Subject: Pinion bearing for the new rear axle

Hello,

We build rear axles for cars and need a single-row tapered roller bearing for the pinion shaft. Two go in each final drive, facing opposite ways, so each one carries radial load and thrust in one direction only. We need 200,000 bearings a year, for the axle line and for spares.

The axle castings and shafts are settled, and use the inch series of ABMA 19.2:

- Shaft seat 30.162 mm, housing seat 64.292 mm. Your bore is held to +0.013 / 0 mm and your outside diameter to +0.025 / 0 mm.
- Outer ring 16.67 mm wide, inner ring 21.433 mm wide, and 21.433 mm overall from the housing's shoulder to the shaft's.
- Fillets of R1.6 at the housing shoulder and R2.0 at the shaft shoulder. The housing shoulder is open inside 50 mm diameter.

The worst case is a driveline shock, which we treat as 100 kN of pure thrust at standstill. It must leave no damage that can be felt afterwards. For life we ask for a basic dynamic radial rating of at least 45 kN to ISO 281.

The bearing runs in the axle's own gear oil at up to 110 °C. The oil must be able to flow through it, and we do not want seals.

Our line presses the outer ring into the housing at one station and the inner ring onto the shaft at another. The bearing must therefore come apart by hand into two units, and nothing may drop off either of them while it is handled.

The maker is a bearing works that forges, turns, grinds and presses steel. Tools dedicated to this size are fine. Its lathes, however, cut recesses with slim standard boring bars and cannot plunge with form-ground inserts.

Please send us your proposal.

Regards,
Axle purchasing

---

**What the axle asks of one row**

The seats, widths and fillets are fixed. That leaves a ring-shaped space 17 mm high between shaft and housing, and everything that carries load must fit in it. I add a tenth to the shock and design for 110 kN of thrust. ISO 76 turns pure thrust into an equivalent radial load of 0.22 × cot(contact angle) × thrust, so the contact angle comes first.

**A contact angle of 22 degrees**

At 15 degrees the shock counts as 0.22 / tan 15° × 110 = 90 kN, far more than the rollers that fit here can carry. At 28 degrees it counts for less, but the cup runs out of wall. Its raceway would climb 16.67 × tan 28° = 8.9 mm across the width, and the thick end has only 9.2 mm of wall. At 22 degrees the equivalent load is 60 kN and the cup's thin end keeps 2.4 mm.

**Eighteen rollers that roll without sliding**

Both raceways and all the rollers are cones with one apex on the bearing's axis, so every section of a roller rolls true. The half angles are 22° for the cup, 19.26° for the roller axes and 16.52° for the cone raceway. Each roller is 7.5 mm across at its large end, about 6.0 mm at its small end and 16.2 mm long.

On the cone, the roller's corner and the undercut leave 14.75 mm of contact line. The mean roller diameter is 6.73 mm on a 46.5 mm circle:

- Static, ISO 76: 44 × (1 − 6.73 × 0.927 / 46.5) × 18 × 14.75 × 6.73 × 0.927 = 63 kN.
- Dynamic, ISO 281: 1.1 × 87.3 × (14.75 × 0.927)^(7/9) × 18^(3/4) × 6.73^(29/27) = 50 kN.

Sixteen such rollers would rate 63 × 16/18 = 56 kN static, below the 60 kN needed. Twenty would leave the narrowest cage bar about 0.4 mm wide. Eighteen satisfies both.

**Where the squeezed roller stops**

The cup is steeper than the cone, so load squeezes each roller toward its large end. At 110 kN a roller carries 110 / 18 / sin 22° = 16.3 kN at the cup, and is pushed endways with 16.3 × sin 5.48° = 1.56 kN. A rib must take this. A rib at the cup's mouth could do it, but the inner unit could then no longer lift out, so the rib goes on the cone.

This is the one sliding contact under load. The roller's end is a sphere of 64 mm radius, and the rib's face is a cone leaning 17.4°, so they touch in a small area that draws in oil. The slim boring bar makes the undercut reach 1.3 mm above the raceway, and the recess in the roller's end begins 2.1 mm above it. I put the contact midway, at 1.7 mm.

The rib is 3.0 mm thick at the undercut's root, and the line of the rollers' push passes 2.56 mm from the middle of that section. The rollers' push spread round the root is 18 × 1560 / (π × 43.8) = 204 N/mm. Bending is 6 × 204 × 2.56 / 3.04² = 340 MPa, before the effect of the R0.4 notch. The notch at most doubles that to 680 MPa, and hardened bearing steel yields at about 2000 MPa.

**Keeping the inner unit together**

With no cage, 21 rollers would fit and the rating would rise. Neighbours would then rub with their surfaces moving opposite ways, and nothing would hold them on the cone. A cage solves both problems.

At the roller axes there is only 1.2 to 1.5 mm between neighbours. The cage wall therefore lies 0.7 mm outside the axes, where there is more room. Its windows have flanks sloping at 20° that narrow outward, with 0.1 mm of play at each. A roller can lift 0.1 / sin 20° = 0.3 mm in its window before both flanks hold it, or about 0.6 mm with the cage pushed to one side.

A small rib on the cone, 1.4 mm high, stops the rollers from sliding off the front. To pass it they would have to move out about 1.15 mm, which the closed cage does not allow. The cone could not get in past them either. The cage is therefore made 0.7 mm wider a side and closed in a die once the cone is in place. That squeezes the flange by about 3.5%, which soft DC01 steel accepts.

The cage is 1.25 mm sheet. Its narrowest bars are about 1.3 mm wide at mid-sheet, and it stands about 1 mm clear of the cup and 0.8 mm clear of the small rib. That last gap is also where oil enters. Rotation pumps it toward the large rib, where the heat arises.

**Steel and shaping at 200,000 a year**

Rings and rollers are 100Cr6, hardened in oil to 61 HRC. A case-hardening steel would have a tougher core but needs hours of carburising. These thin sections harden through in one quench.

- **Cup and cone** are forged rings, turned from both ends, hardened, ground and oiled. Forging leaves the rough taper. The small rib is an undercut shape, so it is turned. Grinding wheels need run-out, hence the undercut at the large rib and a groove at the small one. The cup's front face keeps a flat land of 1.4 mm at its thin end, not a knife edge.
- **Rollers**, 3.6 million a year, are cold headed from wire, tumbled, hardened and ground. The taper leaves the die by itself. The 3.3 mm recess helps the steel fill the corners and leaves only a ring to grind. The taper is relieved by 0.01 mm a side at its ends to ease edge load.
- **The cage** is blanked, drawn at its spread size, pierced, coined at the bars, turned at the rim, tumbled and oiled. The coining punch cannot reach the last 4.6 mm below the large ring, so the window there is 7.6 mm wide once closed, clear of the roller.

Nothing is bought in finished. The works buys steel bar, wire and strip.

**Assembly**

1. Lay the spread cage small end down.
2. Put 18 rollers into the windows from inside. They lie 1.2 mm further out than they will run.
3. Lower the cone. Its small rib passes the rollers by less than 0.1 mm.
4. Close the cage until the rollers are trapped but turn freely.
5. Lower the unit into the cup.

**Check against the brief**

- Seats and widths: met at 30.162, 64.292, 16.67 and 21.433 mm. The seat tolerances are held by grinding, to be gauged.
- Fillets: met. The cup's corner is R1.7 against R1.6. The cone's corner is 2.5 mm high and 2.1 mm wide including its step, against R2.0. The drawings must set these fillet sizes as the corners' lower limits.
- Housing shoulder open to 50 mm: met, and the opening is needed. The cage flange sits 0.2 mm inside the cup's back face and can drop about as much in its play.
- 100 kN thrust: met for the raceways, 54 kN equivalent against 63 kN. The rib is strong enough in bending, at 680 MPa with its notch. Its contact has only 0.4 mm of land on either side, and a shock spreads it past the edges, so marking there is to be tested. Those edges are drawn sharp: the pressure on them must be worked out before release, and they must be rounded if it is too high.
- Dynamic rating of 45 kN: met, 50 kN.
- Two units, nothing loose: met. A roller can lift about 0.6 mm and needs about 1.15 mm to pass the small rib.
- Oil flow without seals: met, the bearing is open right through. Size stability at 110 °C is to be tested.
- Slim boring bars: met, the undercut is drawn for a standard 35° insert with an R0.4 nose.
- 200,000 a year: the routes above suit it, but the machine hours aren't worked out yet.

Three weak spots stay open. The rib contact lies at 23% of the roller's diameter above the raceway, so it slides more and costs more friction than a lower one would. A form-ground insert would allow a lower undercut. The rib's heat in oil at 110 °C needs a running test. The rollers are slender and closely spaced to reach the ratings, which leaves narrow cage bars, and their fatigue strength has yet to be calculated. The cup's 2.4 mm thin end relies on the housing to back it up, so I must ask the buyer whether the seat supports all 16.67 mm.

design.py (build123d, millimetres) builds the pieces and their assembly, and ends with product, the parts list, where each made piece names the folder of its shop programs. Its other words: bodies: what moves as one, the first standing still; joints: a tree, each at 0 in the pose drawn; stops: copies that meet at the end of a range; couples: gears, screws, belts and cables; order: each copy with the way it comes from, and how far; show: about six seconds of the product at work; set: formed after fitting; comes_out: pulls right out; hosted: borne by the machine named in part_of; part_of: the larger machine; carries: the load of its use; yearly: how many are made in a year; spec: the ratings, loads, sizes and flows of such a product; aside: pushed off its place meanwhile.

FILE: design.py
from math import asin, atan2, cos, degrees, pi, radians, sin, sqrt, tan

from build123d import *

BORE = 30.162  # shaft seat, ABMA 19.2 inch series
OUTSIDE = 64.292  # housing seat, ABMA 19.2 inch series
WIDTH = 21.433  # 27/32 in, from the housing's shoulder to the shaft's, ABMA 19.2 inch series; the cone is as wide

# Rollers. They and both raceways are cones with one apex on the axis, so they roll without sliding.
ROLLERS = 18
ROLLER_D, ROLLER_CORNER = 7.5, 0.4  # at the large end
PITCH_D, ROLLER_TOP = 51.8, 17.2  # the circle through the middles of the large ends, and its height
RECESS_D, RECESS_DEPTH = 3.3, 0.4
ROLLER_L = 16.2  # rates the bearing at 63 kN static (ISO 76) and 50 kN dynamic (ISO 281)
END_R = 64  # the large end is a sphere
CROWN = 0.01  # each roller is ground so much thinner, a side, at its ends; it is drawn straight
CUP_ANGLE = 22  # contact angle
TAPER = degrees(atan2(sin(radians(CUP_ANGLE)), PITCH_D / ROLLER_D + cos(radians(CUP_ANGLE))))  # half angle of a roller
AXIS_ANGLE, CONE_ANGLE = CUP_ANGLE - TAPER, CUP_ANGLE - 2 * TAPER
LARGE_END = ROLLER_D / 2 / sin(radians(TAPER))  # from the apex
SMALL_END = LARGE_END - ROLLER_L
APEX_Z = ROLLER_TOP - LARGE_END * cos(radians(AXIS_ANGLE))

# Cup. The corner of a ring is an arc: radial size, axial size, radius.
CUP_W = 16.67  # 21/32 in
CUP_FRONT_CORNER = (0.6, 1.2, 1.6)
CUP_BACK_CORNER = (1.7, 1.7, 1.7)  # clears a housing fillet of R1.6
CUP_CHAMFER = 0.4

# Cone
BORE_BACK_CORNER = (1.8, 2.5, 2.5)  # clears the shaft's fillet
STEP_W, STEP_DEPTH = 0.3, 0.2  # a fine step sinks that corner below the ground face
BORE_FRONT_CORNER = (0.6, 1.2, 1.6)
RIB_D, RIB_CORNER = 51, 1
RIB_FOOT_D, RIB_LIP_D = 47.1, 49.5  # the large rib's ground face lies between these
RIB_CONTACT = 1.7  # the rollers bear on it so far above the raceway, midway between the undercut and their recess
UNDERCUT_D, UNDERCUT_W = 43, 1  # grinding run-out in the large rib and the raceway: its floor, and its width in the raceway
UNDERCUT_R, UNDERCUT_CORNER = 0.4, 0.2  # its root, and its corner in the rib
UNDERCUT_ROOF, UNDERCUT_ANGLE = 3, 35  # the slope of its flank in the rib, and the angle between its flanks
SMALL_RIB, SMALL_RIB_CORNER = 1.4, 0.5  # its height and its lead-in
SMALL_RIB_AT = SMALL_END - 0.3  # clear of the running rollers
GROOVE_R, GROOVE_DEPTH = 0.5, 0.15  # grinding run-out in the small rib and the raceway

# Cage
SHEET = 1.25
CAGE_OFFSET = 0.7  # the wall lies so far outside the roller axes
CAGE_RIM, RIM_CORNER = 3, 0.2  # it stands so far beyond the rollers' large ends
FLANGE_Z, FLANGE_BORE, FLANGE_BEND = 0.2, 39.6, 1.25
WINDOW_SILL, WINDOW_TOP = FLANGE_Z + SHEET + 0.05, ROLLER_TOP  # the windows are cut between these heights
WINDOW_CORNER, END_PLAY = 0.65, 0.15  # the play lies between a roller's small end and a seat coined into the sill
BAR_SLOPE, BAR_PLAY = 20, 0.1  # the coined flanks that guide a roller, and its play at each
BAR_LAND = 1.45  # so far outside the roller's axis the slope ends, and the edge stays as it was cut
BAR_SWELL, SWELL_RAMP = 0.5, 1.6  # the metal that coining displaces raises the inner face of a bar
RELIEF_H, RUN_OUT = 4.6, 1  # the slopes run out below the large ring; there the window is cut wider than the roller
SPREAD = 0.7  # the cage is made so much wider, a side, and is closed when the cone is in
PASSING = 0.55  # until then the rollers lie so much deeper in its windows, and let the small rib pass


def on_cone(angle, along, out=0):
    """Radius and height of a point so far from the apex on the cone of that half angle, and so far outside it."""
    a = radians(angle)
    return along * sin(a) + out * cos(a), APEX_Z + along * cos(a) - out * sin(a)


def at_height(angle, z, out=0):
    """The same for the point at height z."""
    return (z - APEX_Z) * tan(radians(angle)) + out / cos(radians(angle)), z


def cone_race(along, out=0):
    return on_cone(CONE_ANGLE, along, out)


def seat(k, spread=0):
    """The place of roller k's small end: z along the roller, x outward."""
    return Rot(0, 0, k * 360 / ROLLERS - 90) * Pos(spread, 0, APEX_Z) * Rot(0, AXIS_ANGLE, 0) * Pos(0, 0, SMALL_END)


def along_roller(out, spread=0):
    """The plane that lies so far outside the first roller's axis: x across the roller, y along it."""
    return Plane(seat(0, spread) * Plane.YZ.offset(out).location)


def both_sides(side):
    return side + [(-x, y) for x, y in side[::-1]]


def corners(sketch, *points):
    return [sketch.vertices().sort_by_distance((*point, 0))[0] for point in points]


def roller_end(r):
    """The point of a roller's large end at radius r."""
    centre = LARGE_END * cos(radians(TAPER)) - sqrt(END_R**2 - ROLLER_D**2 / 4)
    return r, centre + sqrt(END_R**2 - r**2) - SMALL_END


def rib_face(r):
    """The point of the large rib's face at radius r. The face is a cone that touches the rollers' ends."""
    contact = on_cone(AXIS_ANGLE, SMALL_END + roller_end(CONTACT_R)[1], -CONTACT_R)
    return r, contact[1] - (r - contact[0]) * tan(radians(RIB_ANGLE))


CONTACT_R = ROLLER_D / 2 - RIB_CONTACT
RIB_ANGLE = AXIS_ANGLE - degrees(asin(CONTACT_R / END_R))
RIB_LIP, RIB_FOOT = rib_face(RIB_LIP_D / 2), rib_face(RIB_FOOT_D / 2)
UNDERCUT_AT = (UNDERCUT_D / 2 + UNDERCUT_R, RIB_FOOT[1])
GROOVE_AT = cone_race(SMALL_RIB_AT + GROOVE_R - GROOVE_DEPTH, GROOVE_R - GROOVE_DEPTH)
SMALL_RIB_LIP = cone_race(SMALL_RIB_AT, SMALL_RIB)
ROLLER_TIP = (SMALL_END * tan(radians(TAPER)), 0)
RECESS_FLOOR = (RECESS_D / 2 - RECESS_DEPTH, ROLLER_L - RECESS_DEPTH)


def make_cup():
    r = OUTSIDE / 2
    throat, mouth = at_height(CUP_ANGLE, 0), at_height(CUP_ANGLE, CUP_W)
    with BuildPart() as cup:
        with BuildSketch(Plane.XZ) as section:
            with BuildLine():
                wide, high, radius = CUP_FRONT_CORNER
                front = RadiusArc((r - wide, CUP_W), (r, CUP_W - high), radius)
                wide, high, radius = CUP_BACK_CORNER
                back = RadiusArc((r, high), (r - wide, 0), radius)
                Line(front @ 1, back @ 0)
                Polyline(back @ 1, throat, mouth, front @ 0)
            make_face()
            chamfer(corners(section, throat, mouth), CUP_CHAMFER)
        revolve(axis=Axis.Z)
    return cup.part


def make_cone():
    r = BORE / 2
    back_edge, front_edge = (RIB_D / 2, WIDTH), (SMALL_RIB_LIP[0], 0)
    with BuildPart() as cone:
        with BuildSketch(Plane.XZ) as section:
            with BuildLine():
                wide, high, radius = BORE_FRONT_CORNER
                front = RadiusArc((r + wide, 0), (r, high), radius)
                wide, high, radius = BORE_BACK_CORNER
                back = RadiusArc((r, WIDTH - high), (r + wide, WIDTH - STEP_DEPTH), radius)
                Line(front @ 1, back @ 0)
                root = CenterArc(UNDERCUT_AT, UNDERCUT_R, 90 - UNDERCUT_ROOF, 180 - UNDERCUT_ANGLE)
                roof = (RIB_FOOT[0], (root @ 0).Y - (RIB_FOOT[0] - (root @ 0).X) * tan(radians(UNDERCUT_ROOF)))
                Polyline(back @ 1, (r + wide + STEP_W, WIDTH), back_edge, (RIB_D / 2, RIB_LIP[1]), RIB_LIP, RIB_FOOT, roof, root @ 0)
                Polyline(root @ 1, cone_race(LARGE_END - UNDERCUT_W), cone_race(SMALL_RIB_AT), SMALL_RIB_LIP, front_edge, front @ 0)
            make_face()
            fillet(corners(section, back_edge), RIB_CORNER)
            fillet(corners(section, front_edge), SMALL_RIB_CORNER)
            fillet(corners(section, roof), UNDERCUT_CORNER)
            with Locations(GROOVE_AT):
                Circle(GROOVE_R, mode=Mode.SUBTRACT)
        revolve(axis=Axis.Z)
    return cone.part


def make_roller():
    large_edge, recess_edge = roller_end(ROLLER_D / 2), roller_end(RECESS_D / 2)
    with BuildPart() as roller:
        with BuildSketch(Plane.XZ) as section:
            with BuildLine():
                Polyline(large_edge, ROLLER_TIP, (0, 0), (0, RECESS_FLOOR[1]), RECESS_FLOOR, recess_edge)
                RadiusArc(recess_edge, large_edge, END_R)
            make_face()
            fillet(corners(section, ROLLER_TIP, large_edge, RECESS_FLOOR), ROLLER_CORNER)
        revolve(axis=Axis.Z)
    return roller.part


def window_side(along, out, spread=0):
    """Half the width of a cage window between its slopes. It narrows outward, and so holds its roller in."""
    slope = radians(BAR_SLOPE)
    return ((SMALL_END + along) * tan(radians(TAPER)) + BAR_PLAY) / cos(slope) - out * tan(slope) + spread * pi / ROLLERS


def window_edge(spread=0):
    """One side of a window as it is cut, from the flange to the large ring: half width and height of each corner."""
    shoulder = WINDOW_TOP - RELIEF_H
    start = on_cone(AXIS_ANGLE, SMALL_END, BAR_LAND)[1]
    land = [(window_side((z - start) / cos(radians(AXIS_ANGLE)), BAR_LAND, spread), z) for z in (WINDOW_SILL, shoulder - RUN_OUT)]
    return land + [((ROLLER_D + BAR_PLAY) / 2 + spread * pi / ROLLERS, z) for z in (shoulder, WINDOW_TOP)]


def cage_window(spread=0):
    """The room of the first roller's window: what the punch cuts out, and what the coining die presses back."""
    with BuildPart() as window:
        with BuildSketch(Plane.XZ.offset(BORE / 2)) as outline:
            Polygon(*both_sides(window_edge(spread)), align=None)
            fillet(outline.vertices(), WINDOW_CORNER)
        extrude(amount=(OUTSIDE - BORE) / 2)
        for out in (CAGE_OFFSET - SHEET, CAGE_OFFSET + 2 * SHEET):
            side = [(window_side(z, out, spread), z) for z in (-END_PLAY, ROLLER_L - RELIEF_H + RUN_OUT)]
            with BuildSketch(along_roller(out, spread)) as outline:
                Polygon(*both_sides(side), align=None)
                fillet(outline.vertices(), WINDOW_CORNER)
        loft(ruled=True)
    return window.part


def cage_wall(depth):
    """The corner at the flange and the edge of the rim, so deep in the sheet from its inside."""
    out = CAGE_OFFSET + depth
    return at_height(AXIS_ANGLE, FLANGE_Z + SHEET - depth, out), on_cone(AXIS_ANGLE, LARGE_END + CAGE_RIM, out)


def bar_swell():
    """The inner face of a bar where it is coined, from the flange upward."""
    low, high = FLANGE_Z + SHEET + FLANGE_BEND, WINDOW_TOP - RELIEF_H
    steps = (low, 0), (low + SWELL_RAMP, BAR_SWELL), (high - RUN_OUT, BAR_SWELL), (high, 0)
    return [at_height(AXIS_ANGLE, z, CAGE_OFFSET - swell) for z, swell in steps]


def make_cage(spread=0):
    (knee, inner_rim), (heel, outer_rim) = cage_wall(0), cage_wall(SHEET)
    window = cage_window(spread)
    with BuildPart() as cage:
        with BuildSketch(Plane.XZ.shift_origin((spread, 0, 0))) as section:
            Polygon((FLANGE_BORE / 2, heel[1]), heel, outer_rim, inner_rim, *bar_swell()[::-1], knee, (FLANGE_BORE / 2, knee[1]), align=None)
            fillet(corners(section, knee), FLANGE_BEND)
            fillet(corners(section, heel), FLANGE_BEND + SHEET)
            fillet(corners(section, inner_rim, outer_rim), RIM_CORNER)
        revolve(axis=Axis.Z)
        with PolarLocations(0, ROLLERS):
            add(window, mode=Mode.SUBTRACT)
    return cage.part


if __name__ == "__main__":
    roller = make_roller()
    assembly = Compound(children=[
        Location() * make_cup(),  # Cup-1
        Location() * make_cone(),  # Cone-1
        Location() * make_cage(),  # Cage-1
        *[seat(k) * roller for k in range(ROLLERS)],  # Roller
    ])

# In one turn of the cone the cage falls behind it, and each roller spins in its window, by so many turns.
CAGE_LAG = -sin(radians(CUP_ANGLE)) / (sin(radians(CUP_ANGLE)) + sin(radians(CONE_ANGLE)))
ROLLER_SPIN = CAGE_LAG * sin(radians(CONE_ANGLE)) / sin(radians(TAPER))
ROLLING = {"drive": "shaft.turn", "friction": True, "planet": True}
SEATS = {f"Roller-{k + 1}": Plane(seat(k)) for k in range(ROLLERS)}
LIFT = 25
THRUST = 110000

product = {
    "name": "Tapered roller bearing",
    "yearly": 200000,
    "part_of": "final drive of a car's rear axle",
    "pieces": {
        "Cup": {"folder": "cup", "material": "bearing steel 100Cr6", "finish": "ground steel"},
        "Cone": {"folder": "cone", "material": "bearing steel 100Cr6", "finish": "#8c8a85 steel"},
        "Roller": {"folder": "roller", "material": "bearing steel 100Cr6", "finish": "ground steel"},
        "Cage": {"folder": "cage", "material": "steel DC01", "finish": "bright steel", "set": True},
    },
    "bodies": {"cup": ["Cup-1"], "cone": ["Cone-1"], "cage": ["Cage-1"], **{name.lower(): [name] for name in SEATS}},
    "joints": [
        {"name": "shaft", "type": "turn-slide", "on": "cup", "moves": "cone", "at": [0, 0, 0], "axis": [0, 0, 1],
         "range": [0, LIFT], "comes_out": True, "hosted": True},
        # These hinges have no pins: the cage floats on the rollers, which lie between the raceways with play in its windows
        {"name": "cage", "type": "hinge", "on": "cone", "moves": "cage", "at": [0, 0, 0], "axis": [0, 0, 1]},
        *[{"name": name.lower(), "type": "hinge", "on": "cage", "moves": name.lower(), "at": place.origin, "axis": place.z_dir}
          for name, place in SEATS.items()],
    ],
    "couples": [
        # All the rollers roll on the cup, and push the cage along by its bars; one is named
        {"follows": "cage", "ratio": CAGE_LAG, "between": ["Roller-1", "Cup-1"], **ROLLING},
        *[{"follows": name.lower(), "ratio": ROLLER_SPIN, "between": [name, "Cone-1"], **ROLLING} for name in SEATS],
    ],
    "stops": [{"joint": "shaft.slide", "at": 0, "between": ["Roller-1", "Cup-1"]}],  # all the rollers seat at once
    "order": [
        {"put": ["Cup-1"]},
        {"group": "cone unit", "steps": [
            {"put": ["Cage-1"]},
            *[{"put": [name], "path": [-ROLLER_D / 2 * place.x_dir, [0, 0, LIFT]]} for name, place in SEATS.items()],
            # The cage is still spread while the small rib passes the rollers. It is closed after this step, not after its own
            {"put": ["Cone-1"], "from": [0, 0, 1], "travel": LIFT,
             "aside": {name: (seat(k, SPREAD) * Pos(PASSING, 0, 0)).position - seat(k).position for k, name in enumerate(SEATS)}},
        ]},
        {"put": ["@cone unit"], "from": [0, 0, 1], "travel": LIFT},
    ],
    "show": [
        {"move": {"shaft.turn": 360}, "seconds": 4, "steady": True},
        {"move": {"shaft.slide": LIFT}, "seconds": 1.2},
        {"move": {"shaft.slide": 0}, "seconds": 1.2},
    ],
    "carries": [{"on": ["Cone-1"], "newtons": THRUST}],
    "spec": {"size": [OUTSIDE, OUTSIDE, WIDTH], "grams": 330,
             "loads": [{"on": "Cone-1", "newtons": THRUST, "way": [0, 0, -1], "at": [0, 0, WIDTH]}]},
}
